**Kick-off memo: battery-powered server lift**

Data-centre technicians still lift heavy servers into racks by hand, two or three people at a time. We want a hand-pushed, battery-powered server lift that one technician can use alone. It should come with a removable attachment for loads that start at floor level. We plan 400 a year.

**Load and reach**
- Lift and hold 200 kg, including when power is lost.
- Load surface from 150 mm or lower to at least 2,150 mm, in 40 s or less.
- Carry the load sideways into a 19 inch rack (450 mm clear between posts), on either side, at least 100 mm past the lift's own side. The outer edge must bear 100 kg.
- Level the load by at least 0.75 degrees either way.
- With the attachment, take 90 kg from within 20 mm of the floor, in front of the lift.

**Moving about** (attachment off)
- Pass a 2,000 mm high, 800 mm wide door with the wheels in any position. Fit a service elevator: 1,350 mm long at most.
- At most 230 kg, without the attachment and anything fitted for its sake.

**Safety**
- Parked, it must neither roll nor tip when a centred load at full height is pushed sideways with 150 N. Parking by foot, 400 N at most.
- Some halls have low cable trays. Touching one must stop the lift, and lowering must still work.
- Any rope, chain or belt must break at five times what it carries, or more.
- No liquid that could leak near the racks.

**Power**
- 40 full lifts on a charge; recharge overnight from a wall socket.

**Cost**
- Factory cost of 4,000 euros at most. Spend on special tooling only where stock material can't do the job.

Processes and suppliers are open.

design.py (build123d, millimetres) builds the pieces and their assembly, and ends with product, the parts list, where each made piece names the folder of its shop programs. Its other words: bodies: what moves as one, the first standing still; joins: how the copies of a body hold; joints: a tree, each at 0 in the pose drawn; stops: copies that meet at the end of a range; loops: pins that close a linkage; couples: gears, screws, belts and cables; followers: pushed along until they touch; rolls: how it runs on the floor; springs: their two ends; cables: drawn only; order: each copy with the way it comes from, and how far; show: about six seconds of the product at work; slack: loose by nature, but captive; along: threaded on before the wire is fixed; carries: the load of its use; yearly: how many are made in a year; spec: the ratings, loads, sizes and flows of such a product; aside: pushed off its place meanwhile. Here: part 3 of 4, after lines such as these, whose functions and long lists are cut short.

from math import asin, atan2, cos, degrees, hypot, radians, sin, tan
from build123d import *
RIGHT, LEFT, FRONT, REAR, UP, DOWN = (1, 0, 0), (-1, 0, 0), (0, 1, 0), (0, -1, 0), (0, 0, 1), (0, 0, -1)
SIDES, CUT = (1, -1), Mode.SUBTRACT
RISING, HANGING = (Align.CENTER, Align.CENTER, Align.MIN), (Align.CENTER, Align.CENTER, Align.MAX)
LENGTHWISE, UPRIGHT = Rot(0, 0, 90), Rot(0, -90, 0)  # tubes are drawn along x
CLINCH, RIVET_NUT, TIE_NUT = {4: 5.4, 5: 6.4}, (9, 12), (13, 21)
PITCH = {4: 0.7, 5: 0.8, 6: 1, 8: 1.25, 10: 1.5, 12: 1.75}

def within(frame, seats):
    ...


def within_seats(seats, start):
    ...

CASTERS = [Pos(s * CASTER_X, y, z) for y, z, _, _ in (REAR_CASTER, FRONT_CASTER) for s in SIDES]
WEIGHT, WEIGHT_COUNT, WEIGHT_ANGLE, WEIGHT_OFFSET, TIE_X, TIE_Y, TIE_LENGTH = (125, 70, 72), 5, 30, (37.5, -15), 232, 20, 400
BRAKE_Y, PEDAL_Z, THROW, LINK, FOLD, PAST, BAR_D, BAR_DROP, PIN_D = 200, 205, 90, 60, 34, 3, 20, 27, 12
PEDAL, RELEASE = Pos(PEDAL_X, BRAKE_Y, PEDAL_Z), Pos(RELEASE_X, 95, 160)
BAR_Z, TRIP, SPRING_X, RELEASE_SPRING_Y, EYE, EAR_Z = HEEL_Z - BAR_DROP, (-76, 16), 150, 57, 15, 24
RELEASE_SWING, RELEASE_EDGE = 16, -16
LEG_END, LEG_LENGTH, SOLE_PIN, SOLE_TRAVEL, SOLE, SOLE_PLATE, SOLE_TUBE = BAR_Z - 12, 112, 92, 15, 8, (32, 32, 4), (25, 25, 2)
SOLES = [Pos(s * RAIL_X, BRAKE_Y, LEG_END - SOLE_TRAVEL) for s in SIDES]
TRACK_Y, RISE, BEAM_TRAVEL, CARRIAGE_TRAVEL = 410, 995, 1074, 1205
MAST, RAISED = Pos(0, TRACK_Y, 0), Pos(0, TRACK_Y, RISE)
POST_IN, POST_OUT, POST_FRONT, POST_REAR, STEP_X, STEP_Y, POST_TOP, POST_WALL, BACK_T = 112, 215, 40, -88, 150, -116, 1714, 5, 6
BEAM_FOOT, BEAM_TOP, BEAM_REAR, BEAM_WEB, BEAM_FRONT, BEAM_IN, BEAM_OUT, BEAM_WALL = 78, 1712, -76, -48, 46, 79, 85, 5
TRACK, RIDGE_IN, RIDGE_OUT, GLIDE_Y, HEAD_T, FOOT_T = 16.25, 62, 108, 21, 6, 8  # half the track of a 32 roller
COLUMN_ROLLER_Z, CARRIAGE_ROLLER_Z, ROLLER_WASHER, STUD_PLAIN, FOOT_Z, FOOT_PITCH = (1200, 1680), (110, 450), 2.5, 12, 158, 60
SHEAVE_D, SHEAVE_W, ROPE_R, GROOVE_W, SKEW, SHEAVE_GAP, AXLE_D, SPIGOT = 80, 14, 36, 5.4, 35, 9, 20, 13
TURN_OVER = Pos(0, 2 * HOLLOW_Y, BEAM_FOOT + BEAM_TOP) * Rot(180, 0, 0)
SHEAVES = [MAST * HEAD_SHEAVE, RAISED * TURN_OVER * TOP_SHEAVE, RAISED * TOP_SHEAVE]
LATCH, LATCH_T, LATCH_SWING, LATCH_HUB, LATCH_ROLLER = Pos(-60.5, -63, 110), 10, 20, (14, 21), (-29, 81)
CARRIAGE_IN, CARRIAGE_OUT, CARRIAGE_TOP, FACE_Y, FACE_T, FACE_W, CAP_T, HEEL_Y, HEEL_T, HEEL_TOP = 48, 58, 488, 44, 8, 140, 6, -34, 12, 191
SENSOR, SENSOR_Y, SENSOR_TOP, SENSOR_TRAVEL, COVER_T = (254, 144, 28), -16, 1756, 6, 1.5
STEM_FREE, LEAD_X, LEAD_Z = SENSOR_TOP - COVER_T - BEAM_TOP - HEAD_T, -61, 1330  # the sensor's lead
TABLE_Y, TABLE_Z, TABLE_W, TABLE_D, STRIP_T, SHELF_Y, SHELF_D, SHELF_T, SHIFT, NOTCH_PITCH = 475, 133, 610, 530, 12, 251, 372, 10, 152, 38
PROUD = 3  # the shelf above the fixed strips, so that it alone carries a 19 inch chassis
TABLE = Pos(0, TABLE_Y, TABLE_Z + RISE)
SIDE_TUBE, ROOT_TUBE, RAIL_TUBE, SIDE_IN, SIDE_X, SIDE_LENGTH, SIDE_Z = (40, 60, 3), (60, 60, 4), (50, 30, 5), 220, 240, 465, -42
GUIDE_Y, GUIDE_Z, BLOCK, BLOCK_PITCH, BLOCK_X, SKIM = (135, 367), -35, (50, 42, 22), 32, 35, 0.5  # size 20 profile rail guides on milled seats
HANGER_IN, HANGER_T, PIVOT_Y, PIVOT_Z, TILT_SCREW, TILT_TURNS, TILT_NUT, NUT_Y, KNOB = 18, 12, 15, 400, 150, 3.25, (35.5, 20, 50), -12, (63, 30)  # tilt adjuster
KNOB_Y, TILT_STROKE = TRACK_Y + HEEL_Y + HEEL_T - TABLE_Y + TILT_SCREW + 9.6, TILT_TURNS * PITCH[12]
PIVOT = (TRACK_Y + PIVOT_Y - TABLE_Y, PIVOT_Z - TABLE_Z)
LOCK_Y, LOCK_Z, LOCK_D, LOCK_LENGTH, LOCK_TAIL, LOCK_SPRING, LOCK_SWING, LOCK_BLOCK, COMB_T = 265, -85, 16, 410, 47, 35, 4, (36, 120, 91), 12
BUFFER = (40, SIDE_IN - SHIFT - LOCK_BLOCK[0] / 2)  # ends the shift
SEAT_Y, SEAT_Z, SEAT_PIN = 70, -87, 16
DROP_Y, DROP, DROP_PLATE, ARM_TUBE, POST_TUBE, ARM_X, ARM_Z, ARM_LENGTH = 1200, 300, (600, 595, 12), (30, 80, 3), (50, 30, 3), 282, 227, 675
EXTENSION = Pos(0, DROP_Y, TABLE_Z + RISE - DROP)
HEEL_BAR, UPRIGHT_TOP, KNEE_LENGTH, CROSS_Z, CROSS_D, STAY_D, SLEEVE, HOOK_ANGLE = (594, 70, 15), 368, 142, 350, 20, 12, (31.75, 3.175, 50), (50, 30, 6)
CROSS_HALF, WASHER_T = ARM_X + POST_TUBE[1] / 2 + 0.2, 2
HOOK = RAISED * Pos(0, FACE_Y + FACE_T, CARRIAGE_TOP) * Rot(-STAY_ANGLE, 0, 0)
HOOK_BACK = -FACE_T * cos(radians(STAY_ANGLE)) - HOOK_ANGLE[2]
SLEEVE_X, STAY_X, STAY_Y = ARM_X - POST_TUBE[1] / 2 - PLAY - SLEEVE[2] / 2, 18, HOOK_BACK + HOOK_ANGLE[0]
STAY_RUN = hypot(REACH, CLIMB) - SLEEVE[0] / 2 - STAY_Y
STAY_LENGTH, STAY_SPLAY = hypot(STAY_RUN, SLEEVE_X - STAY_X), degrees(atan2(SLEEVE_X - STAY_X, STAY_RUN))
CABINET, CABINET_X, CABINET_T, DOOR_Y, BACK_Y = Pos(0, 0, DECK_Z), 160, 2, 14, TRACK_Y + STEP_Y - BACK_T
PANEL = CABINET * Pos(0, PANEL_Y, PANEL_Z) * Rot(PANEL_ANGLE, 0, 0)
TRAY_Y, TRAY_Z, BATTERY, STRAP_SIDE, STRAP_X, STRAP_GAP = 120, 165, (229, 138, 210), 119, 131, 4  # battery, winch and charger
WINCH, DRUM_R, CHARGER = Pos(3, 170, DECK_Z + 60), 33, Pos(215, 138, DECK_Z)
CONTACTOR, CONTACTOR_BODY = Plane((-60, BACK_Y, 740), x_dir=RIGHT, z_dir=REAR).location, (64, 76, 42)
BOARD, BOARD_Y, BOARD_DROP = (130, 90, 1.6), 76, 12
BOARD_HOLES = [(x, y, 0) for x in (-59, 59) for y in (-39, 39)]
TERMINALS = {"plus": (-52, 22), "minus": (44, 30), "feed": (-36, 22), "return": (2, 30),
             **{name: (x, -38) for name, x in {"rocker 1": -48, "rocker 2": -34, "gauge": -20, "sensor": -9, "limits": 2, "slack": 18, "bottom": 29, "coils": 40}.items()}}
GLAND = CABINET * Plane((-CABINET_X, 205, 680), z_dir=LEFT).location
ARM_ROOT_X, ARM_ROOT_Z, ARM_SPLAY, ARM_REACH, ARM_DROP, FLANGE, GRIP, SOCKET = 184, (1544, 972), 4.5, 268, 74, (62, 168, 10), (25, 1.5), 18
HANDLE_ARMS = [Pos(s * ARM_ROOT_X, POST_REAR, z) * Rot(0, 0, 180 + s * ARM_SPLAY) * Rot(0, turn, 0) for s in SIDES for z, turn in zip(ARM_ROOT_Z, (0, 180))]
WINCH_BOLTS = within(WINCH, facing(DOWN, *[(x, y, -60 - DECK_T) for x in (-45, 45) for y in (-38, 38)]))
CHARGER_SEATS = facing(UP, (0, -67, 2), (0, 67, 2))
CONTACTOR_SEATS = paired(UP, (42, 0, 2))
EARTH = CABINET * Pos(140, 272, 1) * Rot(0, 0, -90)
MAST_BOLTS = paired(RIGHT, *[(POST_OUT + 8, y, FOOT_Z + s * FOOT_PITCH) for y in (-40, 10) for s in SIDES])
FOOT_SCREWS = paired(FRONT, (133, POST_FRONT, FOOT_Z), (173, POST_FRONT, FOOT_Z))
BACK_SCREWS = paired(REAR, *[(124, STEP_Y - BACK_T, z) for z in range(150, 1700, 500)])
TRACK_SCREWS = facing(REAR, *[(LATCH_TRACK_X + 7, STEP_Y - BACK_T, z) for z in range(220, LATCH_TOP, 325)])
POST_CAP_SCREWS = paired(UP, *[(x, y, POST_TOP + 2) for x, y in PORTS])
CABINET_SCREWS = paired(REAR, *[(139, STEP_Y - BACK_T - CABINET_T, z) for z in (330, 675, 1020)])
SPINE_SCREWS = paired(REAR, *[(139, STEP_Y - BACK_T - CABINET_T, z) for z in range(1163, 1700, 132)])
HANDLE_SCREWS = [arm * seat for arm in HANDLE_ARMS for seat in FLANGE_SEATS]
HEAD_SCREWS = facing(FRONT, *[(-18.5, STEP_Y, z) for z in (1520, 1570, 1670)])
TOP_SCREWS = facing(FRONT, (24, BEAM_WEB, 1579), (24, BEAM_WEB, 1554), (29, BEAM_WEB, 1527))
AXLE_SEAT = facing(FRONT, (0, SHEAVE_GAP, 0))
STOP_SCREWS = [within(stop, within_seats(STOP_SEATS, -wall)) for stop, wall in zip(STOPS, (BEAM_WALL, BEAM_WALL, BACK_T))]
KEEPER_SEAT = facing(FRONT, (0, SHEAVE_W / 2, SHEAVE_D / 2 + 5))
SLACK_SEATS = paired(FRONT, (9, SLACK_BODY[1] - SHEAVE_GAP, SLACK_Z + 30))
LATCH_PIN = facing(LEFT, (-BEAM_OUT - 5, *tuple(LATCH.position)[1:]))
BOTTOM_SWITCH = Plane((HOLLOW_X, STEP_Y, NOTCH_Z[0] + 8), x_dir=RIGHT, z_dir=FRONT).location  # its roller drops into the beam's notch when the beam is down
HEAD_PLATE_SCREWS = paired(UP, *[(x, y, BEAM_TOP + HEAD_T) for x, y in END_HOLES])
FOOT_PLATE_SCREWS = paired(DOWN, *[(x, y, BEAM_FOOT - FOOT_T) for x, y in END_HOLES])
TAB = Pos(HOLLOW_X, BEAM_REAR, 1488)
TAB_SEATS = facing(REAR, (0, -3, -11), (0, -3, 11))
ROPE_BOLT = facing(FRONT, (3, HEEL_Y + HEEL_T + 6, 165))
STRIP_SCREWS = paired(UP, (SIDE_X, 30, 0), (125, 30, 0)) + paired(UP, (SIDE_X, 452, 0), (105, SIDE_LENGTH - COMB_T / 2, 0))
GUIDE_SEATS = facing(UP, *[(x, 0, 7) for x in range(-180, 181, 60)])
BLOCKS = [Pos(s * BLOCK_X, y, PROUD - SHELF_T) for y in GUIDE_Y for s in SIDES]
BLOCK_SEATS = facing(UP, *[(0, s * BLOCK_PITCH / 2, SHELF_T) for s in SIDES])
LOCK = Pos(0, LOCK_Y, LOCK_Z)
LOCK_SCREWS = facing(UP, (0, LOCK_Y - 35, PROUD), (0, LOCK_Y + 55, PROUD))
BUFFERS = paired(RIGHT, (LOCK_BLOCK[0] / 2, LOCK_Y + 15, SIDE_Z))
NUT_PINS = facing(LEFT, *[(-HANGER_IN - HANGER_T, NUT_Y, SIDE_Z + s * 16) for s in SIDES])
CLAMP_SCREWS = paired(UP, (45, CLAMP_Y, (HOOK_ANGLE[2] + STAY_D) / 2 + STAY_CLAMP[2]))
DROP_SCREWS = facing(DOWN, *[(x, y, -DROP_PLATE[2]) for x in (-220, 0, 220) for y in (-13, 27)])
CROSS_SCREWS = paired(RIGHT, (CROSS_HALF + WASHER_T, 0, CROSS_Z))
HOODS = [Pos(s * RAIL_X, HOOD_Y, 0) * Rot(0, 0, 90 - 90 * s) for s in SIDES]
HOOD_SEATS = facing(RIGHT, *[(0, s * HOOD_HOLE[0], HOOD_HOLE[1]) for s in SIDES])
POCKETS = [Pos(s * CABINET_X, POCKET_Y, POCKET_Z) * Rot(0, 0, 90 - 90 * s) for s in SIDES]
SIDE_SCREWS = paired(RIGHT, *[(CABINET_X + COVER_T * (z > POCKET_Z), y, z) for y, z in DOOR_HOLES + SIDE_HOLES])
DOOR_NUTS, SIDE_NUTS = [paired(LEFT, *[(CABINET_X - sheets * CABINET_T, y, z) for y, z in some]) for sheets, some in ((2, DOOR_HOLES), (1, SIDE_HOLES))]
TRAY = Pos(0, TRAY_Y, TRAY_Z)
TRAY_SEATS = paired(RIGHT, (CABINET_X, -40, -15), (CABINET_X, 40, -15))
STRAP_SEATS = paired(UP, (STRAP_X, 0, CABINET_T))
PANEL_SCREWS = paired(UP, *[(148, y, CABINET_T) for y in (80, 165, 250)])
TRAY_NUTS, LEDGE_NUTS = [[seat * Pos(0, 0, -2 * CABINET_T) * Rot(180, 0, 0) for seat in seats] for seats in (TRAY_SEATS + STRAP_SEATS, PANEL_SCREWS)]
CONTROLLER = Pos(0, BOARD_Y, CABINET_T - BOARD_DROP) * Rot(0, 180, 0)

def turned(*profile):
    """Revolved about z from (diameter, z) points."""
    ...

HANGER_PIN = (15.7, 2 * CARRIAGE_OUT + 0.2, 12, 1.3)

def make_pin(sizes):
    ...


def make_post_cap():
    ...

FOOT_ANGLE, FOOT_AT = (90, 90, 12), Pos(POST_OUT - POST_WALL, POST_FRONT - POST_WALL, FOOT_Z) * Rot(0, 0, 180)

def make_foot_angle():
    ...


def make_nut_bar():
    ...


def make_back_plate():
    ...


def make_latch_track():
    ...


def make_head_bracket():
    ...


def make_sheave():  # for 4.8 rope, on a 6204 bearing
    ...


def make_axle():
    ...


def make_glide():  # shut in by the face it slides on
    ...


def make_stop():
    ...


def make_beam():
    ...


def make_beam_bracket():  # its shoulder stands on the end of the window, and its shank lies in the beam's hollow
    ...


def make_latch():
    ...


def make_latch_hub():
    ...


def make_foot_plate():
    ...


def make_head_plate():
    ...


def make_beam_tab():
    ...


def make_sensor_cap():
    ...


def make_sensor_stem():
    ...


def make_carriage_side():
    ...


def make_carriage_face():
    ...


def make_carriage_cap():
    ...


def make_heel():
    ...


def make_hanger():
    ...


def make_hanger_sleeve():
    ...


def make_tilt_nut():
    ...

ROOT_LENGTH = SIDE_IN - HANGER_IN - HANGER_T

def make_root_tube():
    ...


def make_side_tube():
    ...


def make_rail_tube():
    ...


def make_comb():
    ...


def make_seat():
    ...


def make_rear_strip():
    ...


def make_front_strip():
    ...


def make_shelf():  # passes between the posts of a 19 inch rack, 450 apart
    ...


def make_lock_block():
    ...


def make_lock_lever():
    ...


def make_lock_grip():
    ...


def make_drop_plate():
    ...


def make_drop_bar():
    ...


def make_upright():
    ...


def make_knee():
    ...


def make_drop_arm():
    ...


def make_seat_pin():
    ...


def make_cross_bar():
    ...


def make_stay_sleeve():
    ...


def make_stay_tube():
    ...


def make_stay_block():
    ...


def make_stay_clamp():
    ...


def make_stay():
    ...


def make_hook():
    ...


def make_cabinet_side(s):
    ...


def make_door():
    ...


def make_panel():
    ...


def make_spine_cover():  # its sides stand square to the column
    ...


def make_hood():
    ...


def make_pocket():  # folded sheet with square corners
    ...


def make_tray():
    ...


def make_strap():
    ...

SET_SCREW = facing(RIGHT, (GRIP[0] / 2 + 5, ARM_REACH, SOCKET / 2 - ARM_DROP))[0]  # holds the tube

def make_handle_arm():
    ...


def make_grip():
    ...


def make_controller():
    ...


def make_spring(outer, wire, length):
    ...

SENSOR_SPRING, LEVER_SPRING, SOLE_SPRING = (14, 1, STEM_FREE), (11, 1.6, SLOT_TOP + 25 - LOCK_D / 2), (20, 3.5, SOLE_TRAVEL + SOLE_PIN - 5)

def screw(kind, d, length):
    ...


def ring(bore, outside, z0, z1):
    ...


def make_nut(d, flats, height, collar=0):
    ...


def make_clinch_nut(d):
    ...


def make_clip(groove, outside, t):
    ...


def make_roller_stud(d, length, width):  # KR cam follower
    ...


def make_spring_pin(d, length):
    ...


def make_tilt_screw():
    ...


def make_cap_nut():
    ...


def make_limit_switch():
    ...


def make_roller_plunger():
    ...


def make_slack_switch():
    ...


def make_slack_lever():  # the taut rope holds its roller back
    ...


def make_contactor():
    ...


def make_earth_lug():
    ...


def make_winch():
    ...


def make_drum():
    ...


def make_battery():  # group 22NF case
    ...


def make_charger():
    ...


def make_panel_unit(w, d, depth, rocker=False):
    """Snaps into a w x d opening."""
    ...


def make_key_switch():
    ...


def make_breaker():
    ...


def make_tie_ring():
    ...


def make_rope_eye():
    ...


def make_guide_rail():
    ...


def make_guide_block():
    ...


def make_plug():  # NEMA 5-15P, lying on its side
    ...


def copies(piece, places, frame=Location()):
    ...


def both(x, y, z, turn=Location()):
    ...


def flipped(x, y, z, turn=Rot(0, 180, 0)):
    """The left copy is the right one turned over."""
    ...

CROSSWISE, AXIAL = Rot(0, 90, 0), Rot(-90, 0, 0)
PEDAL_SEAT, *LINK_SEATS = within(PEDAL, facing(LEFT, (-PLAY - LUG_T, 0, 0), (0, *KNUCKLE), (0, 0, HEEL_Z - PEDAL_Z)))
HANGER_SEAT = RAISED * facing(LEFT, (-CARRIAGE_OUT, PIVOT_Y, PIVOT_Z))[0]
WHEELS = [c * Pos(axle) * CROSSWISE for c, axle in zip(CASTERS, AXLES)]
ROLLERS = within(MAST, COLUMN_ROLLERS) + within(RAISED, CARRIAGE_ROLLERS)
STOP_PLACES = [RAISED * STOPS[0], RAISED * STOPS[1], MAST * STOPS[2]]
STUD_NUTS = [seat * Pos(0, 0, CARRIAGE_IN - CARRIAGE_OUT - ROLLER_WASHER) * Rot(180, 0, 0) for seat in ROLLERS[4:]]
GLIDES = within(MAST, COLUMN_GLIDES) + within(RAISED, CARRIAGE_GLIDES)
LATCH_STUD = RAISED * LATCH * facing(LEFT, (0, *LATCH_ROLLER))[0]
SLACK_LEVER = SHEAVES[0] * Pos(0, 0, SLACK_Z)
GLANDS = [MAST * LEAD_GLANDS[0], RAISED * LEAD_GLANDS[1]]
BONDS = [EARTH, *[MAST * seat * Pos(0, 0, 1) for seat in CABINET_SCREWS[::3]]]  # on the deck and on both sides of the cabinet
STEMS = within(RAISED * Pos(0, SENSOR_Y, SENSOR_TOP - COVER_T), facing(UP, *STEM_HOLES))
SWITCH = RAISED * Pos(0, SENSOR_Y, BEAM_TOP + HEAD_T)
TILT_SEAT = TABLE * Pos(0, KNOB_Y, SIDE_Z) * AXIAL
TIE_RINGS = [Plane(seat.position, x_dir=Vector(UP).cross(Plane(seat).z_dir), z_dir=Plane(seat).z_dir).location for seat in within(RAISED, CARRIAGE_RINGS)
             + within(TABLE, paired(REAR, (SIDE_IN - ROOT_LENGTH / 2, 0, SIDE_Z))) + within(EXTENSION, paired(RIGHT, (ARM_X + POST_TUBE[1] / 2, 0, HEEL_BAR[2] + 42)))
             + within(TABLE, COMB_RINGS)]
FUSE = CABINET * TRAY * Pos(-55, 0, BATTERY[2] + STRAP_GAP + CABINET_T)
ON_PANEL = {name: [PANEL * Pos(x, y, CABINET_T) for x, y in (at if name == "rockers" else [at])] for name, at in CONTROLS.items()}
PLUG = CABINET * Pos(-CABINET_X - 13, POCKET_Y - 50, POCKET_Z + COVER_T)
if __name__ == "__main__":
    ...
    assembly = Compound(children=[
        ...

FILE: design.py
        *copies(make_foot_angle(), [FOOT_AT, Pos(0, 0, 2 * FOOT_Z) * Rot(0, 180, 0) * FOOT_AT], MAST),  # Foot angle
        *copies(screw("button", 8, 16), FOOT_SCREWS, MAST),  # Foot screw

        *copies(screw("hex", 12, 25), MAST_BOLTS, MAST),  # Mast bolt
        *copies(make_nut_bar(), flipped(POST_IN + POST_WALL + 10, 0, sum(COLUMN_ROLLER_Z) / 2), MAST),  # Nut bar
        *copies(make_roller_stud(12, 25, 14), ROLLERS),  # Roller stud
        *copies(ring(15.1, 32, 0.6, 14.6), ROLLERS),  # Roller
        *copies(ring(13, 24, 0, ROLLER_WASHER), within_seats(ROLLERS[4:], ROLLER_WASHER)),  # Roller washer
        *copies(make_nut(12, 18, 10.8), STUD_NUTS),  # Roller nut
        *copies(make_glide(), GLIDES),  # Glide
        *copies(ring(9, 15, 0, 1), GLIDES),  # Glide shim
        *copies(make_post_cap(), flipped(0, 0, POST_TOP + 1), MAST),  # Post cap
        *copies(screw("button", 5, 12), POST_CAP_SCREWS, MAST),  # Post cap screw
        MAST * make_back_plate(),  # Back plate-1
        MAST * make_latch_track(),  # Latch track-1
        *copies(turned((4, -8), (12, -8), (12, 0), (16.7, 0), (16.7, 16), (12, 22), (4, 22)), GLANDS),  # Lead gland
        MAST * BOTTOM_SWITCH * make_limit_switch(),  # Bottom switch-1
        MAST * BOTTOM_SWITCH * make_roller_plunger(),  # Roller plunger-1
        MAST * BOTTOM_SWITCH * Pos(0, 0, -BACK_T - 3) * make_nut(12, 16, 3),  # Limit nut-1
        *copies(screw("sunk", 6, 16), BACK_SCREWS + TRACK_SCREWS, MAST),  # Back screw
        SHEAVES[0] * make_head_bracket(),  # Head bracket-1
        *copies(screw("cap", 8, 25), HEAD_SCREWS, MAST),  # Head screw
        SHEAVES[0] * make_slack_switch(),  # Slack switch-1
        SLACK_LEVER * make_slack_lever(),  # Slack lever-1
        *copies(screw("button", 4, 25), SLACK_SEATS, SHEAVES[0]),  # Slack screw
        *copies(make_beam_bracket(), [TURN_OVER, Location()], RAISED),  # Beam bracket
        *copies(screw("cap", 8, 20), within(TURN_OVER, TOP_SCREWS) + TOP_SCREWS, RAISED),  # Bracket screw
        *copies(make_spring_pin(6, 30), [at * KEEPER_SEAT[0] for at in SHEAVES]),  # Rope keeper
        *copies(make_sheave(), [at * AXIAL.inverse() for at in SHEAVES]),  # Sheave
        *copies(ring(28.7, 47, 0, 14), [at * AXIAL * Pos(0, 0, -7) for at in SHEAVES]),  # Outer ring
        *copies(ring(20, 28.6, 0, 14), [at * AXIAL * Pos(0, 0, -7) for at in SHEAVES]),  # Inner ring
        *copies(ring(20.1, 28, 0, 2), [at * AXIAL * Pos(0, 0, -SHEAVE_GAP) for at in SHEAVES]),  # Shim
        *copies(make_axle(), [at * AXLE_SEAT[0] for at in SHEAVES]),  # Axle
        *copies(screw("sunk", 8, 40), [at * AXLE_SEAT[0] for at in SHEAVES]),  # Axle screw
        *copies(make_stop(), STOP_PLACES),  # Stop
        *copies(screw("cap", 6, 20), within(RAISED, STOP_SCREWS[0] + STOP_SCREWS[1]) + within(MAST, STOP_SCREWS[2])),  # Stop screw
        RAISED * LATCH * make_latch(),  # Latch-1
        RAISED * LATCH * Pos(LATCH_T - LATCH_HUB[1] / 2, 0, 0) * make_latch_hub(),  # Latch hub-1
        RAISED * LATCH_PIN[0] * make_spring_pin(8, 45),  # Latch pin-1
        LATCH_STUD * make_roller_stud(6, 16, 11),  # Latch stud-1
        LATCH_STUD * ring(7.6, 16, 0.6, 11.6),  # Latch roller-1
        LATCH_STUD * Pos(0, 0, -LATCH_T) * Rot(180, 0, 0) * make_nut(6, 10, 5.2),  # Latch nut-1
        RAISED * make_beam(),  # Beam-1
        RAISED * Pos(0, 0, BEAM_FOOT - FOOT_T) * make_foot_plate(),  # Foot plate-1
        *copies(screw("sunk", 5, 20), FOOT_PLATE_SCREWS, RAISED),  # Foot plate screw
        RAISED * Pos(0, 0, BEAM_TOP) * make_head_plate(),  # Head plate-1
        *copies(screw("button", 5, 16), HEAD_PLATE_SCREWS, RAISED),  # Head plate screw
        RAISED * TAB * make_beam_tab(),  # Beam tab-1
        *copies(screw("button", 4, 10), TAB_SEATS, RAISED * TAB),  # Tab screw
        RAISED * Pos(0, SENSOR_Y, SENSOR_TOP) * make_sensor_cap(),  # Sensor cap-1
        *copies(make_sensor_stem(), STEMS),  # Sensor stem
        *copies(screw("button", 4, 8), within_seats(STEMS, -COVER_T)),  # Stem screw
        *copies(make_clip(6, 12, 0.7), within_seats(STEMS, STEM_FREE + HEAD_T + 0.7)),  # Stem clip
        *copies(make_spring(*SENSOR_SPRING), within_seats(STEMS, STEM_FREE)),  # Sensor spring
        SWITCH * make_limit_switch(),  # Sensor switch-1
        SWITCH * turned((0, 6 + SENSOR_TRAVEL + 1), (6, 6 + SENSOR_TRAVEL + 1), (6, STEM_FREE), (0, STEM_FREE)),  # Switch plunger-1
        *copies(make_carriage_side(), [Pos(CARRIAGE_IN, 0, 0), Pos(-CARRIAGE_OUT, 0, 0)], RAISED),  # Carriage side
        RAISED * make_carriage_face(),  # Carriage face-1
        RAISED * Pos(0, 0, CARRIAGE_TOP) * make_carriage_cap(),  # Carriage cap-1
        RAISED * make_heel(),  # Heel-1
        RAISED * Pos(ROPE_BOLT[0].position) * Rot(90, 0, 0) * make_rope_eye(),  # Rope eye-1
        RAISED * ROPE_BOLT[0] * screw("hex", 10, 16),  # Rope bolt-1
        *copies(make_tie_ring(), TIE_RINGS),  # Tie ring
        HANGER_SEAT * make_pin(HANGER_PIN),  # Hanger pin-1
        HANGER_SEAT * Pos(0, 0, -HANGER_PIN[1] - 1.3) * make_clip(12, 23, 1.3),  # Hanger clip-1
        *copies(make_hanger(), both(HANGER_IN + HANGER_T / 2, 0, 0), TABLE),  # Hanger
        TABLE * Pos(0, *PIVOT) * make_hanger_sleeve(),  # Hanger sleeve-1
        TABLE * make_tilt_nut(),  # Tilt nut-1
        *copies(make_spring_pin(8, 60), NUT_PINS, TABLE),  # Nut pin
        TILT_SEAT * make_tilt_screw(),  # Tilt screw-1
        TILT_SEAT * Pos(0, 0, 14.4 - TILT_SCREW) * Rot(180, 0, 0) * make_cap_nut(),  # Tilt tip-1
        *copies(make_nut(12, 18, 10.8, 3.6), [Pos(0, NUT_Y + s * (TILT_NUT[1] / 2 + TILT_STROKE), SIDE_Z) * Rot(-90 * s, 0, 0) for s in SIDES], TABLE),  # Stop nut
        *copies(make_root_tube(), [Pos(x, ROOT_TUBE[0] / 2, SIDE_Z) for x in (SIDE_IN - ROOT_LENGTH, -SIDE_IN)], TABLE),  # Root tube
        *copies(make_side_tube(), both(SIDE_X, 0, SIDE_Z, LENGTHWISE), TABLE),  # Side tube
        *copies(make_rail_tube(), [Pos(-SIDE_IN, y, GUIDE_Z + SKIM - RAIL_TUBE[1] / 2) for y in GUIDE_Y], TABLE),  # Rail tube
        TABLE * Pos(0, SIDE_LENGTH, 0) * make_comb(),  # Comb-1
        *copies(make_seat(), both(SIDE_X + 7, SEAT_Y, SEAT_Z), TABLE),  # Arm seat
        TABLE * make_rear_strip(),  # Rear strip-1
        TABLE * Pos(0, SHELF_Y + SHELF_D / 2 + 1, 0) * make_front_strip(),  # Front strip-1
        *copies(screw("sunk", 6, 25), STRIP_SCREWS, TABLE),  # Strip screw
        *copies(make_guide_rail(), [Pos(0, y, GUIDE_Z) for y in GUIDE_Y], TABLE),  # Guide rail
        *copies(screw("cap", 5, 12), [Pos(0, y, GUIDE_Z) * seat for y in GUIDE_Y for seat in GUIDE_SEATS], TABLE),  # Guide screw
        *copies(make_guide_block(), BLOCKS, TABLE),  # Guide block
        TABLE * Pos(0, SHELF_Y, PROUD) * make_shelf(),  # Shelf-1
        *copies(screw("sunk", 5, 16), [at * seat for at in BLOCKS for seat in BLOCK_SEATS], TABLE),  # Shelf screw
        TABLE * LOCK * make_lock_block(),  # Lock block-1
        *copies(screw("sunk", 6, 20), LOCK_SCREWS, TABLE),  # Lock screw
        *copies(turned((0, -15), (6, -15), (6, 0), (BUFFER[0], 0), BUFFER, (0, BUFFER[1])), BUFFERS, TABLE),  # Buffer
        TABLE * LOCK * LENGTHWISE * make_lock_lever(),  # Lock lever-1
        TABLE * LOCK * Pos(0, 250, 0) * LENGTHWISE * make_lock_grip(),  # Lock grip-1
        TABLE * LOCK * Pos(LOCK_BLOCK[0] / 2, 0, 0) * CROSSWISE * make_spring_pin(6, LOCK_BLOCK[0]),  # Lock pin-1
        TABLE * LOCK * Pos(0, -LOCK_SPRING, LOCK_D / 2) * make_spring(*LEVER_SPRING),  # Lock spring-1
        EXTENSION * make_drop_plate(),  # Drop plate-1
        EXTENSION * make_drop_bar(),  # Drop bar-1
        *copies(screw("sunk", 10, 25), DROP_SCREWS, EXTENSION),  # Drop screw
        *copies(make_upright(), both(ARM_X, 0, HEEL_BAR[2], UPRIGHT), EXTENSION),  # Upright
        *copies(make_knee(), both(ARM_X, -POST_TUBE[0], ARM_Z - ARM_TUBE[1] / 2 - KNEE_LENGTH, UPRIGHT), EXTENSION),  # Knee
        *copies(make_drop_arm(), both(ARM_X, -POST_TUBE[0] / 2 - ARM_LENGTH, ARM_Z, LENGTHWISE), EXTENSION),  # Drop arm
        *copies(make_seat_pin(), both(ARM_X - 14, SEAT_Y, SEAT_Z), TABLE),  # Seat pin
        EXTENSION * Pos(0, 0, CROSS_Z) * make_cross_bar(),  # Cross bar-1
        *copies(ring(8.4, 24, -WASHER_T, 0), CROSS_SCREWS, EXTENSION),  # Cross washer
        *copies(screw("button", 8, 16), CROSS_SCREWS, EXTENSION),  # Cross screw
        *copies(make_stay_sleeve(), both(SLEEVE_X, 0, CROSS_Z), EXTENSION),  # Stay sleeve
        EXTENSION * Pos(0, 0, CROSS_Z) * make_stay_tube(),  # Stay tube-1
        *copies(make_stay(), [Pos(s * (STAY_X + SLEEVE_X) / 2, STAY_Y + STAY_RUN / 2, HOOK_ANGLE[2] / 2) * Rot(0, 90 - 90 * s, 90 - STAY_SPLAY) for s in SIDES], HOOK),  # Stay
        HOOK * Pos(0, HOOK_BACK, HOOK_ANGLE[2]) * Rot(0, 180, 0) * make_hook(),  # Hook-1
        HOOK * make_stay_block(),  # Stay block-1
        HOOK * make_stay_clamp(),  # Stay clamp-1
        *copies(screw("cap", 8, 40), CLAMP_SCREWS, HOOK),  # Clamp screw
        WINCH * make_winch(),  # Winch-1
        WINCH * CROSSWISE * make_drum(),  # Winch drum-1
        *copies(screw("hex", 8, 16), WINCH_BOLTS),  # Winch bolt
        CHARGER * make_charger(),  # Charger-1
        *copies(screw("button", 5, 8), CHARGER_SEATS, CHARGER),  # Charger screw

        CONTACTOR * make_contactor(),  # Contactor-1
        *copies(screw("button", 5, 8), CONTACTOR_SEATS, CONTACTOR),  # Contactor screw
        *copies(make_earth_lug(), BONDS),  # Earth lug
        EARTH * screw("button", 5, 8),  # Earth screw-1
        *copies(make_handle_arm(), HANDLE_ARMS, MAST),  # Handle arm
        *copies(make_grip(), [arm * Pos(0, ARM_REACH, (ARM_ROOT_Z[1] - ARM_ROOT_Z[0]) / 2) * UPRIGHT for arm in HANDLE_ARMS[::2]], MAST),  # Handle tube
        *copies(turned((0, -5), (5, -5), (5, 0), (0, 0)), [arm * SET_SCREW for arm in HANDLE_ARMS], MAST),  # Set screw
        *copies(screw("sunk", 6, 20), HANDLE_SCREWS, MAST),  # Handle screw
        CABINET * make_cabinet_side(1),  # Right side-1
        CABINET * make_cabinet_side(-1),  # Left side-1

        *copies(screw("button", 5, 16), [seat * Pos(0, 0, k in (0, 3)) for k, seat in enumerate(CABINET_SCREWS + SPINE_SCREWS)], MAST),  # Cover screw
        CABINET * TRAY * make_tray(),  # Tray-1
        *copies(make_clinch_nut(5), TRAY_NUTS, CABINET * TRAY),  # Tray nut
        *copies(screw("button", 5, 8), TRAY_SEATS + STRAP_SEATS, CABINET * TRAY),  # Tray screw
        CABINET * TRAY * make_battery(),  # Battery-1
        CABINET * TRAY * make_strap(),  # Battery strap-1
        CABINET * TRAY * Pos(0, 0, BATTERY[2] + STRAP_GAP) * Box(180, 38, 6, align=HANGING),  # Strap pad-1
        FUSE * Box(34, 30, 14, align=RISING),  # Charger fuse-1
        CABINET * make_door(),  # Door-1
        *copies(make_clinch_nut(5), DOOR_NUTS, CABINET),  # Door nut
        *copies(make_clinch_nut(5), SIDE_NUTS, CABINET),  # Side nut
        *copies(make_clinch_nut(4), LEDGE_NUTS, PANEL),  # Ledge nut
        *copies(screw("button", 5, 8), SIDE_SCREWS, CABINET),  # Side screw
        *copies(make_pocket(), POCKETS, CABINET),  # Pocket
        GLAND * turned((8, -8), (16, -8), (16, 0), (21.5, 0), (21.5, 19), (15, 25), (8, 25)),  # Cord gland-1
        GLAND * Pos(0, 0, -CABINET_T - 5) * make_nut(16, 22, 5),  # Gland nut-1
        PLUG * make_plug(),  # Mains plug-1
        *copies(make_hood(), HOODS, CABINET),  # Hood
        *copies(screw("button", 5, 8), [hood * seat for hood in HOODS for seat in HOOD_SEATS], CABINET),  # Hood screw
        CABINET * make_spine_cover(),  # Rear cover-1
        PANEL * make_panel(),  # Control panel-1
        *copies(screw("button", 4, 8), PANEL_SCREWS, PANEL),  # Panel screw
        *copies(make_panel_unit(22, 37, 28, rocker=True), ON_PANEL["rockers"]),  # Rocker
        *copies(make_panel_unit(36, 22, 25), ON_PANEL["gauge"]),  # Battery gauge
        *copies(make_key_switch(), ON_PANEL["key"]),  # Key switch
        *copies(make_nut(22, 27, 5), within_seats(ON_PANEL["key"], CABINET_T + 5)),  # Switch nut
        *copies(make_breaker(), ON_PANEL["breaker"]),  # Breaker
        *copies(make_nut(12, 16, 3), ON_PANEL["breaker"]),  # Breaker nut
        *copies(ring(4, 7.1, 0, BOARD_DROP), [Pos(q) * Pos(0, 0, -BOARD_DROP) for q in BOARD_HOLES], PANEL * CONTROLLER),  # Standoff
        PANEL * CONTROLLER * make_controller(),  # Controller-1
        *copies(screw("button", 4, 8), [Pos(q) * Pos(0, 0, BOARD[2]) for q in BOARD_HOLES], PANEL * CONTROLLER),  # Board screw
    ])


def made(material, finish, names):
    return {name: ({"folder": name.lower().replace(" ", "_"), "material": material, "finish": finish}, count) for name, count in names.items()}


def bought(what, name, count=1, **more):
    return {name: ({"bought": what, **more}, count)}


def thread(d, length, male=True, pitch=None, at=(0, 0, 0), way=DOWN):
    return {"male": male, "d": d, "pitch": pitch or PITCH[d], "from": list(at), "to": list(Vector(at) + Vector(way) * length)}


STEEL, BLACK, ZINC, PLASTIC = "mild steel S235", "black paint", "zinc steel", "black plastic"
REAR_UNIT, FRONT_UNIT = "swivel caster 127 x 51, 300 kg", "swivel caster 102 x 51, 300 kg, with ring-pull swivel lock"
WINCH_UNIT = "winch 12 V 660 W, 4 kN, 4.9 m/min, with gear motor, greased gearbox, load brake and drum limit switches"
SLACK_UNIT, BOTTOM_UNIT = "roller-lever limit switch, 12 V 3 A, held closed by the taut rope", "roller-plunger limit switch M12, 12 V 3 A, held closed, opens after 1.5 of 3 mm"
FOLLOWER, SMALL_FOLLOWER = "cam follower KR32, M12 x 1.5 stud", "cam follower KR16, M6 stud"
GUIDE, LIMIT = "profile rail guide size 20 x 438 with two short blocks", "plunger limit switch M12, 12 V 3 A, normally closed, opens at 1.5 of 7 mm"
PIECES = {
    **made(STEEL, BLACK, {"Rail": 2, "Crank tube": 2, "Leg": 2, "Rear tube": 1, "Cross tube": 2, "Deck": 1, "Caster pad": 2, "Right bracket": 1, "Left bracket": 1, "Riser": 2,
                          "Gusset": 2, "Cheek": 2, "Brake guide": 2, "Pedal lug": 2, "Release lug": 2, "Spring lug": 5, "Hood bar": 2, "Carriage side": 2, "Carriage face": 1,
                          "Carriage cap": 1, "Heel": 1, "Hanger sleeve": 1, "Root tube": 2, "Side tube": 2, "Rail tube": 2, "Comb": 1, "Arm seat": 2,
                          "Drop bar": 1, "Upright": 2, "Knee": 2, "Drop arm": 2, "Seat pin": 2, "Cross bar": 1, "Stay sleeve": 2, "Stay tube": 1, "Stay": 2, "Hook": 1,
                          "Foot plate": 1, "Head plate": 1, "Beam tab": 1, "Post cap": 2}),
    **made("structural steel S355", BLACK, {"Hanger": 2, "Head bracket": 1, "Beam bracket": 2}),
    **made(STEEL, ZINC, {"Brake leg": 2, "Sole tube": 2, "Sole plate": 2, "Bar lug": 2, "Toggle link": 1, "Foot angle": 2, "Nut bar": 2, "Tilt nut": 1}),
    **made("structural steel S355", ZINC, {"Brake bar": 1, "Latch": 1, "Latch hub": 1, "Latch track": 1}),
    **made(STEEL, "#e0301e paint", {"Set pedal": 1, "Trip stud": 1}),
    **made("structural steel S355", "#14b432 paint", {"Release pedal": 1}),
    **made("steel DC01", BLACK, {"Right side": 1, "Left side": 1, "Door": 1, "Rear cover": 1, "Hood": 2, "Pocket": 2, "Sensor cap": 1, "Tray": 1, "Battery strap": 1, "Control panel": 1}),
    **made("steel C45", ZINC, {"Pedal pin": 1, "Link pin": 2, "Release pin": 2, "Hanger pin": 1, "Sheave": 3, "Axle": 3, "Sensor stem": 4, "Lock lever": 1}),
    **made("aluminium 6061-T6", BLACK, {"Right post": 1, "Left post": 1, "Back plate": 1}),
    **made("aluminium 6061-T6", "black anodised aluminium", {"Beam": 1}),
    **made("aluminium 6061-T6", "aluminium", {"Shelf": 1, "Rear strip": 1, "Front strip": 1, "Drop plate": 1, "Stop": 3, "Lock block": 1, "Stay block": 1, "Stay clamp": 1}),
    **made("aluminium A356", BLACK, {"Handle arm": 4}),
    **made("stainless steel 304", "polished stainless steel", {"Handle tube": 2}),
    **made("cast iron", BLACK, {"Counterweight": 2 * WEIGHT_COUNT}),
    **made("acetal (POM)", PLASTIC, {"Glide": 8}),
    **made("rubber EPDM", "black rubber", {"Bumper": 2, "Brake foot": 2, "Lock grip": 1}),
    **made("spring steel", ZINC, {"Brake spring": 2, "Sole spring": 2, "Release spring": 1, "Sensor spring": 4, "Lock spring": 1}),
    **made("FR4", "green plastic", {"Controller": 1}),
    **{name: entry for end, unit in (("Rear", REAR_UNIT), ("Front", FRONT_UNIT)) for part, finish, material in
       (("caster plate", ZINC, "steel"), ("caster fork", ZINC, "steel"), ("wheel", PLASTIC, "PP"), ("tyre", "#d8281e plastic", "polyurethane"))
       for name, entry in bought(unit, f"{end} {part}", 2, finish=finish, material=material).items()},
    **bought(FOLLOWER, "Roller stud", 8, finish="steel", material="steel", threads=[thread(12, 25 - STUD_PLAIN, pitch=1.5, at=(0, 0, -STUD_PLAIN))]), **bought(FOLLOWER, "Roller", 8, finish="steel", material="steel"),
    **bought(SMALL_FOLLOWER, "Latch stud", finish="steel", material="steel", threads=[thread(6, 8, at=(0, 0, -8))]), **bought(SMALL_FOLLOWER, "Latch roller", finish="steel", material="steel"),
    **bought(f"star knob 63 with an M12 x {TILT_SCREW} steel stud", "Tilt screw", finish=PLASTIC, material="steel", grams=190, threads=[thread(12, TILT_SCREW)]),
    **bought("rubber buffer 40 x 50, M6 stud", "Buffer", 2, finish="black rubber", material="rubber", threads=[thread(6, 15)]),
    **bought("flush rivet nut M10 for a 13 mm hole", "Tie nut", 2, finish=ZINC, material="steel", threads=[thread(10, TIE_NUT[1], False)]),
    **bought("flush rivet nut M6 for a 9 mm hole", "Rivet nut", 14, finish=ZINC, material="steel", threads=[thread(6, RIVET_NUT[1], False)]),
    **{name: entry for pin, size, count in (("Lock pin", "6 x 36", 1), ("Sole pin", "6 x 30", 2), ("Rope keeper", "6 x 30", 3), ("Latch pin", "8 x 45", 1), ("Nut pin", "8 x 60", 2))
       for name, entry in bought(f"spring pin ISO 8752, {size}", pin, count, finish="blackened steel", material="spring steel").items()},
    **bought("toothed earth ring terminal M5", "Earth lug", 3, finish="steel", material="brass"),
    **bought("self-adhesive in-line fuse holder with a 10 A blade fuse", "Charger fuse", finish=PLASTIC, grams=20),
    **bought("self-adhesive foam pad 180 x 38 x 6", "Strap pad", finish="black rubber", material="foam"),
    **bought(GUIDE, "Guide rail", 2, finish="steel", material="steel"),
    **bought(GUIDE, "Guide block", 4, finish="steel", material="steel", threads=[thread(5, 8, False, at=(0, s * BLOCK_PITCH / 2, 0)) for s in SIDES]),
    **bought(WINCH_UNIT, "Winch", finish=BLACK, material="steel", grams=12000, threads=[thread(8, 14, False, at=(x, y, -60), way=UP) for x in (-45, 45) for y in (-38, 38)]),
    **bought(WINCH_UNIT, "Winch drum", finish=ZINC, material="steel", grams=1800),
    **bought(LIMIT, "Sensor switch", finish=PLASTIC, grams=30, threads=[thread(12, 16, pitch=1)]), **bought(LIMIT, "Switch plunger", finish="steel", grams=4),
    **bought(BOTTOM_UNIT, "Bottom switch", finish="chrome", grams=30, threads=[thread(12, 16, pitch=1)]), **bought(BOTTOM_UNIT, "Roller plunger", finish="steel", grams=6),
    **bought(SLACK_UNIT, "Slack switch", finish=PLASTIC, grams=60), **bought(SLACK_UNIT, "Slack lever", finish="steel", grams=15),
    **bought("reversing contactor 12 V 100 A, coils 12 W", "Contactor", finish=PLASTIC, grams=600),
    **bought("sealed gel battery 12 V 55 Ah, group 22NF", "Battery", finish="grey plastic", grams=17000),
    **bought("battery charger 12 V 6 A 72 W, 100-240 V, double insulated, fused", "Charger", finish=PLASTIC, grams=900),
    **bought("three-pin mains plug NEMA 5-15P with earth pin, moulded on a three-core cord", "Mains plug", finish=PLASTIC, grams=40),
    **bought("snap-in rocker switch (on)-off-(on), 12 V 5 A", "Rocker", 2, finish=PLASTIC, material="PA6", grams=25),
    **bought("snap-in battery gauge 12 V 0.2 W", "Battery gauge", finish="grey plastic", material="ABS", grams=25),
    **bought("key isolator switch 12 V 100 A, M22 with a flat", "Key switch", finish="chrome", grams=90, threads=[thread(22, 16, pitch=1.5)]),
    **bought("push-reset circuit breaker 12 V 60 A, M12", "Breaker", finish=PLASTIC, grams=45, threads=[thread(12, 8, pitch=1, at=(0, 0, 6))]),
    **{name: entry for nut, d, pitch, height in (("Switch nut", 22, 1.5, 5), ("Breaker nut", 12, 1, 3), ("Limit nut", 12, 1, 3), ("Gland nut", 16, 1.5, 5))
       for name, entry in bought(f"panel nut M{d} x {pitch}", nut, finish="chrome", material="brass", threads=[thread(d, height, False, pitch, way=UP)]).items()},
    **bought("swivel tie-down ring, M6 stud", "Tie ring", 10, finish=ZINC, material="steel", threads=[thread(6, 10)]),
    **bought("swaged eye for 4.8 mm 7 x 19 wire rope, 18 kN", "Rope eye", finish=ZINC, material="steel"),
    **bought(f"low-head tie bolt M10 x {TIE_LENGTH}", "Tie bolt", 2, finish="blackened steel", material="steel", threads=[thread(10, 60, at=(0, 0, 60 - TIE_LENGTH))]),
    **bought("wide washer ISO 7093, 8.4 x 24 x 2", "Cross washer", 2, finish=ZINC, material="steel"),
    **bought("shim ring DIN 988 9 x 15 x 1", "Glide shim", 8, finish="steel", material="steel"),
    **bought("shim ring DIN 988 20 x 28 x 2", "Shim", 3, finish="steel", material="steel"),
    **bought("BEARING 6204", "Outer ring", 3), **bought("BEARING 6204", "Inner ring", 3),
    **bought("FOOT 20x5", "Leg pad", 2), **bought("GLAND M16", "Cord gland"), **bought("GLAND M12", "Lead gland", 2),
    # Screws without a lock nut, but for the earth and tilt screws, go in with thread locker
    **{name: ({"bought": what, "finish": ZINC}, count) for what, names in {
        "ISO4017 M8x16": {"Caster bolt": 8, "Winch bolt": 4}, "ISO4017 M10x16": {"Rope bolt": 1}, "ISO4017 M12x25": {"Mast bolt": 8}, "ISO7040 M8": {"Caster nut": 8},
        "ISO10642 M5x16": {"Shelf screw": 8}, "ISO10642 M5x20": {"Foot plate screw": 4}, "ISO10642 M6x16": {"Back screw": 12}, "ISO10642 M6x20": {"Lock screw": 2, "Handle screw": 16},
        "ISO10642 M6x25": {"Strip screw": 8}, "ISO10642 M8x25": {"Caster screw": 8}, "ISO10642 M10x25": {"Drop screw": 6}, "ISO10642 M8x40": {"Axle screw": 3},
        "ISO4762 M5x12": {"Guide screw": 14}, "ISO4762 M6x20": {"Stop screw": 6}, "ISO4026 M5x5": {"Set screw": 4},
        "ISO4762 M8x20": {"Bracket screw": 6}, "ISO4762 M8x25": {"Head screw": 3}, "ISO4762 M8x40": {"Clamp screw": 2}, "DIN1587 M12": {"Tilt tip": 1}, "ISO4032 M6": {"Latch nut": 1},
        "ISO7380 M4x8": {"Stem screw": 4, "Panel screw": 6, "Board screw": 4}, "ISO7380 M4x10": {"Tab screw": 2}, "ISO7380 M4x25": {"Slack screw": 2},
        "ISO7380 M5x8": {"Charger screw": 2, "Contactor screw": 2, "Earth screw": 1, "Tray screw": 6, "Side screw": 12, "Hood screw": 4}, "ISO7380 M5x12": {"Post cap screw": 4},
        "ISO7380 M5x16": {"Head plate screw": 4, "Cover screw": 16}, "ISO7380 M6x16": {"Bumper screw": 4},
        "ISO7380 M8x16": {"Foot screw": 4, "Cross screw": 2}, "CLINCH M4": {"Ledge nut": 6}, "CLINCH M5": {"Tray nut": 6, "Door nut": 8, "Side nut": 4},
        "ISO7089 M10": {"Sole washer": 2}, "ISO7089 M12": {"Roller washer": 4}, "ISO4032 M12x1.5": {"Roller nut": 4}, "ISO7040 M12": {"Stop nut": 2}, "STANDOFF M4x12": {"Standoff": 4},
        "DIN6799 6": {"Stem clip": 4}, "DIN6799 9": {"Pedal clip": 5}, "DIN6799 12": {"Hanger clip": 1}}.items() for name, count in names.items()},
}


def named(text):
    """Copies from a list such as "Rail, Leg-1, Side screw-5:8"; a bare name is all its copies."""
    out = []
    for item in text.split(", "):
        name, _, span = item.partition("-")
        first, _, last = (span or f"1:{PIECES[name][1]}").partition(":")
        out += [f"{name}-{k}" for k in range(int(first), int(last or first) + 1)]
    return out


def joined(how, text):
    """Pairs from a list such as "Rail > Leg; Deck > Rail"; equal numbers of copies pair off, one copy takes all."""
    pairs = [[named(side) for side in item.split(" > ")] for item in text.split("; ")]
    return [[a[k * len(a) // n], b[k * len(b) // n], how] for a, b in pairs for n in [max(len(a), len(b))] for k in range(n)]


def put(*steps, travel=60):
    """Steps from pairs of copies and the way they come from."""
    return [{"put": [text] if text[0] == "@" else named(text), **({"from": list(way), "travel": travel} if way else {})} for text, way in zip(steps[::2], steps[1::2])]


def group(name, *steps):
    return [{"group": name, "steps": [step for some in steps for step in some]}]


def sided(name, travel=60):
    half = PIECES[name][1] // 2
    return put(f"{name}-1:{half}", RIGHT, f"{name}-{half + 1}:{2 * half}", LEFT, travel=travel)


def out_of(place):
    return tuple(Plane(place).z_dir)


def joint(name, kind, on, place, axis, span=None, **more):
    return {"name": name, "type": kind, "on": on, "moves": name, "at": list(place.position), "axis": list(axis), **({"range": span} if span else {}), **more}


def spot(place, x=0, y=0, z=0):
    return list((place * Pos(x, y, z)).position)


def lead(d, finish, *points):
    return {"d": d, "finish": finish, "through": [[body, list(point), list(way)] for body, point, way in points]}


def round_sheave(body, at, side, over):
    """The rope comes in on one side of a sheave, passes over it and leaves on the other."""
    across = Plane(at).x_dir * -side
    return [(body, spot(at, side * ROPE_R), over), (body, spot(at, z=ROPE_R), across), (body, spot(at, -side * ROPE_R), -Vector(over))]


def wire(d, colour, *points):
    """A lead of the harness, from pairs of a point and the way it runs there."""
    return lead(d, f"{colour} plastic", *[("frame", *pair) for pair in zip(points[::2], points[1::2])])


def under(control, depth, x=0, k=0):
    return spot(ON_PANEL[control][k], x, 0, -depth)


def past_battery(x, way):
    """Between the battery and the column."""
    return [item for z in sorted((420, 680), reverse=way == DOWN) for item in ((x, 240, z), way)]


ENDS = [(end, k) for end in ("Rear", "Front") for k in (1, 2)]
SHEAVE_ON, ROLLER_ON = ("frame", "beam", "beam"), ["frame"] * 4 + ["carriage"] * 4
PANEL_UP, PANEL_DOWN = out_of(PANEL), out_of(PANEL * CONTROLLER)
PADS = {name: spot(PANEL * CONTROLLER, x, y, BOARD[2]) for name, (x, y) in TERMINALS.items()}
PLUS, MINUS = [spot(CABINET * TRAY, s * 85, -45, BATTERY[2] + 8) for s in (-1, 1)]
FEED = radians(DRUM_R)  # rope, and so height, for each degree of the drum
RATED_KG, LIFT = 227, BEAM_TRAVEL + CARRIAGE_TRAVEL

product = {
    "name": "Electric server lift with drop extension",
    "yearly": 400,
    "pieces": {name: entry for name, (entry, _) in PIECES.items()},
    "bodies": {
        "frame": named("Rail"),
        **{f"swivel {i}": [f"{end} caster fork-{k}"] for i, (end, k) in enumerate(ENDS, 1)},
        **{f"wheel {i}": [f"{end} wheel-{k}", f"{end} tyre-{k}"] for i, (end, k) in enumerate(ENDS, 1)},
        **{f"sheave {k}": [f"Sheave-{k}", f"Outer ring-{k}"] for k in (1, 2, 3)},
        **{f"roller {k}": [f"Roller-{k}"] for k in range(1, 9)},
        "brake": named("Brake bar, Brake leg, Sole pin, Sole washer, Bar lug, Spring lug-4:5, Link pin-2, Pedal clip-3"),
        **{f"foot {k}": named(f"Sole tube-{k}, Sole plate-{k}, Brake foot-{k}, Sole spring-{k}") for k in (1, 2)},
        "pedal": named("Set pedal, Trip stud, Link pin-1, Pedal clip-2"), "link": named("Toggle link"), "release": named("Release pedal"), "drum": named("Winch drum"),
        "beam": named("Beam, Foot plate, Foot plate screw, Head plate, Head plate screw, Beam bracket, Bracket screw, Inner ring-2:3, Shim-2:3, Axle-2:3, Axle screw-2:3, "
                      "Rope keeper-2:3, Stop-1:2, Stop screw-1:4, Beam tab, Tab screw, Sensor switch, Sensor spring, Lead gland-2, Latch pin"),
        "latch": named("Latch, Latch hub, Latch stud, Latch nut"), "latch roller": named("Latch roller"), "bottom": named("Roller plunger"), "slack": named("Slack lever"),
        "sensor": named("Sensor cap, Sensor stem, Stem screw, Stem clip"), "plunger": named("Switch plunger"),
        "carriage": named("Carriage side, Carriage face, Carriage cap, Heel, Rope eye, Rope bolt, Roller stud-5:8, Roller washer, Roller nut, Glide-5:8, Glide shim-5:8, Tie ring-1:4, Hanger pin, Hanger clip"),
        "tilt": named("Hanger, Hanger sleeve, Tilt nut, Nut pin, Root tube, Side tube, Rail tube, Comb, Arm seat, Rear strip, Front strip, Strip screw, Guide rail, Guide screw, Tie ring-5:6, Tie ring-9:10, Rivet nut-5:12"),
        "trim": named("Tilt screw, Stop nut, Tilt tip"), "shelf": named("Shelf, Guide block, Shelf screw, Lock block, Lock screw, Lock pin, Lock spring, Buffer"), "lock": named("Lock lever, Lock grip"),
        "extension": named("Drop plate, Drop bar, Drop screw, Upright, Knee, Drop arm, Seat pin, Cross bar, Cross washer, Cross screw, Tie ring-7:8, Rivet nut-13:14"),
        "stays": named("Stay tube, Stay sleeve, Stay, Hook, Stay block, Stay clamp, Clamp screw")},

    "joins": [
        *joined("weld", "Rail > Crank tube; Crank tube > Leg; Rail > Rear tube; Rail > Cross tube-1; Leg > Cross tube-2; Deck > Cross tube-1; Deck > Rear tube; Caster pad > Rail; "
                "Caster pad > Rear tube; Riser > Leg; Riser > Right bracket, Left bracket; Gusset > Riser; Gusset > Right bracket, Left bracket; Cheek > Cross tube-1; "
                "Cheek > Cross tube-2; Brake guide > Rail; Pedal lug, Release lug, Spring lug-1:3 > Deck; Hood bar > Rail; Brake leg, Bar lug, Spring lug-4:5 > Brake bar; "
                "Trip stud > Set pedal; Carriage side > Carriage face; Carriage side > Carriage cap; Carriage side > Heel; Hanger > Hanger sleeve; Sole tube > Sole plate; "
                "Hanger > Root tube; Root tube > Side tube; Rail tube-1 > Side tube; Rail tube-2 > Side tube; Comb > Side tube; Arm seat > Side tube; Upright > Drop bar; "
                "Knee > Upright; Drop arm > Upright; Seat pin > Drop arm; Stay > Stay sleeve; Stay sleeve > Stay tube; Stay > Hook; Latch hub > Latch"),  # MIG
        *joined("press", "Outer ring > Sheave; Sole pin > Brake leg; Glide-1:4 > Right post, Left post; Glide-5:8 > Carriage side; Lock pin > Lock block; Lock grip > Lock lever; "
                "Rope keeper > Head bracket, Beam bracket; Latch pin > Beam; Nut pin > Hanger-1; Nut pin > Hanger-2; Nut pin > Tilt nut; "
                "Standoff > Control panel; Tray nut > Tray; Door nut > Door; Side nut > Right side, Left side; Ledge nut > Right side, Left side"),
        *joined("snap", "Rocker, Battery gauge > Control panel"), *joined("clamp", "Stay clamp > Stay; Stay block > Stay"),
        # Rivet nuts are upset behind the wall
        *joined("crimp", "Rivet nut-1, Rivet nut-3 > Rail; Rivet nut-2, Rivet nut-4, Tie nut > Rear tube; Rivet nut-5, Rivet nut-9, Rivet nut-7, Rivet nut-10 > Side tube; "
                "Rivet nut-6, Rivet nut-11, Rivet nut-8, Rivet nut-12 > Root tube; Rivet nut-13:14 > Upright"),
        *joined("glue", "Leg pad > Leg; Brake foot > Sole plate; Tilt tip > Tilt screw; Strap pad, Charger fuse > Battery strap"), *joined("rests", "Mains plug > Pocket-2")],

    "joints": [
        joint("drum", "hinge", "frame", WINCH, RIGHT, [-RISE / FEED, (LIFT - RISE) / FEED], holds_by=named("Winch, Winch drum")),  # its upper limit switch opens 10 before the stop
        joint("beam", "slide", "frame", RAISED, UP, [-RISE, BEAM_TRAVEL - RISE]),
        joint("carriage", "slide", "frame", RAISED, UP, [-RISE, LIFT - RISE]),  # it runs in the beam; its height is counted from the frame
        joint("latch", "hinge", "beam", RAISED * LATCH, RIGHT, [0, LATCH_SWING]),
        joint("latch roller", "hinge", "latch", LATCH_STUD, RIGHT),
        joint("bottom", "slide", "frame", MAST * BOTTOM_SWITCH, FRONT, [0, 3]),
        joint("slack", "hinge", "frame", SLACK_LEVER, LEFT, [0, 15], holds_by="load"),  # a slack rope lets it swing, which opens the down circuit
        *[joint(f"sheave {k}", "hinge", on, at, out_of(at * AXIAL)) for k, (on, at) in enumerate(zip(SHEAVE_ON, SHEAVES), 1)],
        *[joint(f"roller {k}", "hinge", on, at, RIGHT) for k, (on, at) in enumerate(zip(ROLLER_ON, ROLLERS), 1)],
        *[joint(f"swivel {k}", "hinge", "frame", at, UP) for k, at in enumerate(CASTERS, 1)],
        *[joint(f"wheel {k}", "hinge", f"swivel {k}", at, RIGHT) for k, at in enumerate(WHEELS, 1)],
        joint("pedal", "hinge", "frame", PEDAL, RIGHT, [0, FOLD + PAST], holds_by=named("Set pedal, Rear tube")),  # when set, it stays past centre on the cross tube
        joint("link", "hinge", "pedal", LINK_SEATS[0], RIGHT),
        joint("brake", "slide", "frame", Pos(0, BRAKE_Y, BAR_Z), DOWN),
        *[joint(f"foot {k}", "slide", "brake", at, UP, [0, SOLE_TRAVEL]) for k, at in enumerate(SOLES, 1)],
        joint("release", "hinge", "frame", RELEASE, RIGHT, [0, RELEASE_SWING]),
        joint("sensor", "slide", "beam", RAISED * Pos(0, SENSOR_Y, SENSOR_TOP), DOWN, [0, SENSOR_TRAVEL]),  # it also tips on its loose stems
        joint("plunger", "slide", "beam", SWITCH, UP, [-SENSOR_TRAVEL - 1, 0]),  # opens the up circuit after 1.5
        joint("tilt", "hinge", "carriage", TABLE * Pos(0, *PIVOT), RIGHT, [-1.1, 1.1]),
        joint("trim", "screw", "tilt", TILT_SEAT, REAR, [-360 * TILT_TURNS, 360 * TILT_TURNS], pitch=PITCH[12]),
        joint("shelf", "slide", "tilt", TABLE * Pos(0, SHELF_Y, 0), RIGHT, [-SHIFT, SHIFT], after={"lock": LOCK_SWING}, holds_by=["Lock lever-1", "Comb-1"]),  # the lever catches in a notch
        joint("lock", "hinge", "shelf", TABLE * LOCK, LEFT, [0, LOCK_SWING]),
        joint("extension", "slide", "tilt", EXTENSION, FRONT, [0, ARM_LENGTH], loose=True, after={"stays": 10}),  # when it lands, the slack-rope switch stops the winch
        joint("stays", "hinge", "extension", EXTENSION * Pos(0, 0, CROSS_Z), LEFT, slack=True)],
    "stops": [{"joint": name, "at": at, "between": named(pair)} for name, at, pair in (
        ("beam", -RISE, "Foot plate, Cross tube-2"), ("beam", BEAM_TRAVEL - RISE, "Stop-2:3"), ("carriage", LIFT - RISE, "Heel, Stop-1"),
        ("pedal", 0, "Set pedal, Rear tube"), ("pedal", FOLD + PAST, "Set pedal, Cross tube-1"), ("release", 0, "Release pedal, Rear tube"), ("release", RELEASE_SWING, "Release pedal, Release pin-2"),
        ("trim", -360 * TILT_TURNS, "Stop nut-2, Tilt nut"), ("trim", 360 * TILT_TURNS, "Stop nut-1, Tilt nut"), ("latch", LATCH_SWING, "Latch, Foot plate"),
        *[(f"foot {k}", at, pair) for k in (1, 2) for at, pair in ((0, f"Sole tube-{k}, Sole pin-{k}"), (SOLE_TRAVEL, f"Sole plate-{k}, Brake leg-{k}"))],
        ("sensor", 0, "Stem clip-1, Head plate"), ("sensor", SENSOR_TRAVEL, "Sensor stem-1, Head plate"), ("lock", 0, "Lock lever, Comb"), ("lock", LOCK_SWING, "Lock lever, Lock block"),
        ("shelf", SHIFT, "Buffer-1, Side tube-1"), ("shelf", -SHIFT, "Buffer-2, Side tube-2"))],
    "loops": [{"between": ["link", "brake"], "at": spot(LINK_SEATS[1]), "axis": list(RIGHT)}],
    "couples": [{"follows": "carriage", "drive": "drum", "ratio": FEED, "cable": True}],
    "followers": [{"joint": "beam", "between": ["Foot plate-1", "Heel-1"], "toward": 1},
                  {"joint": "latch", "between": ["Latch-1", "Carriage side-2"], "toward": 1}, {"joint": "bottom", "between": ["Roller plunger-1", "Beam-1"], "toward": 1},
                  {"joint": "tilt", "between": ["Tilt tip-1", "Heel-1"], "toward": -1}, {"joint": "plunger", "between": ["Switch plunger-1", "Sensor cap-1"], "toward": 1}],
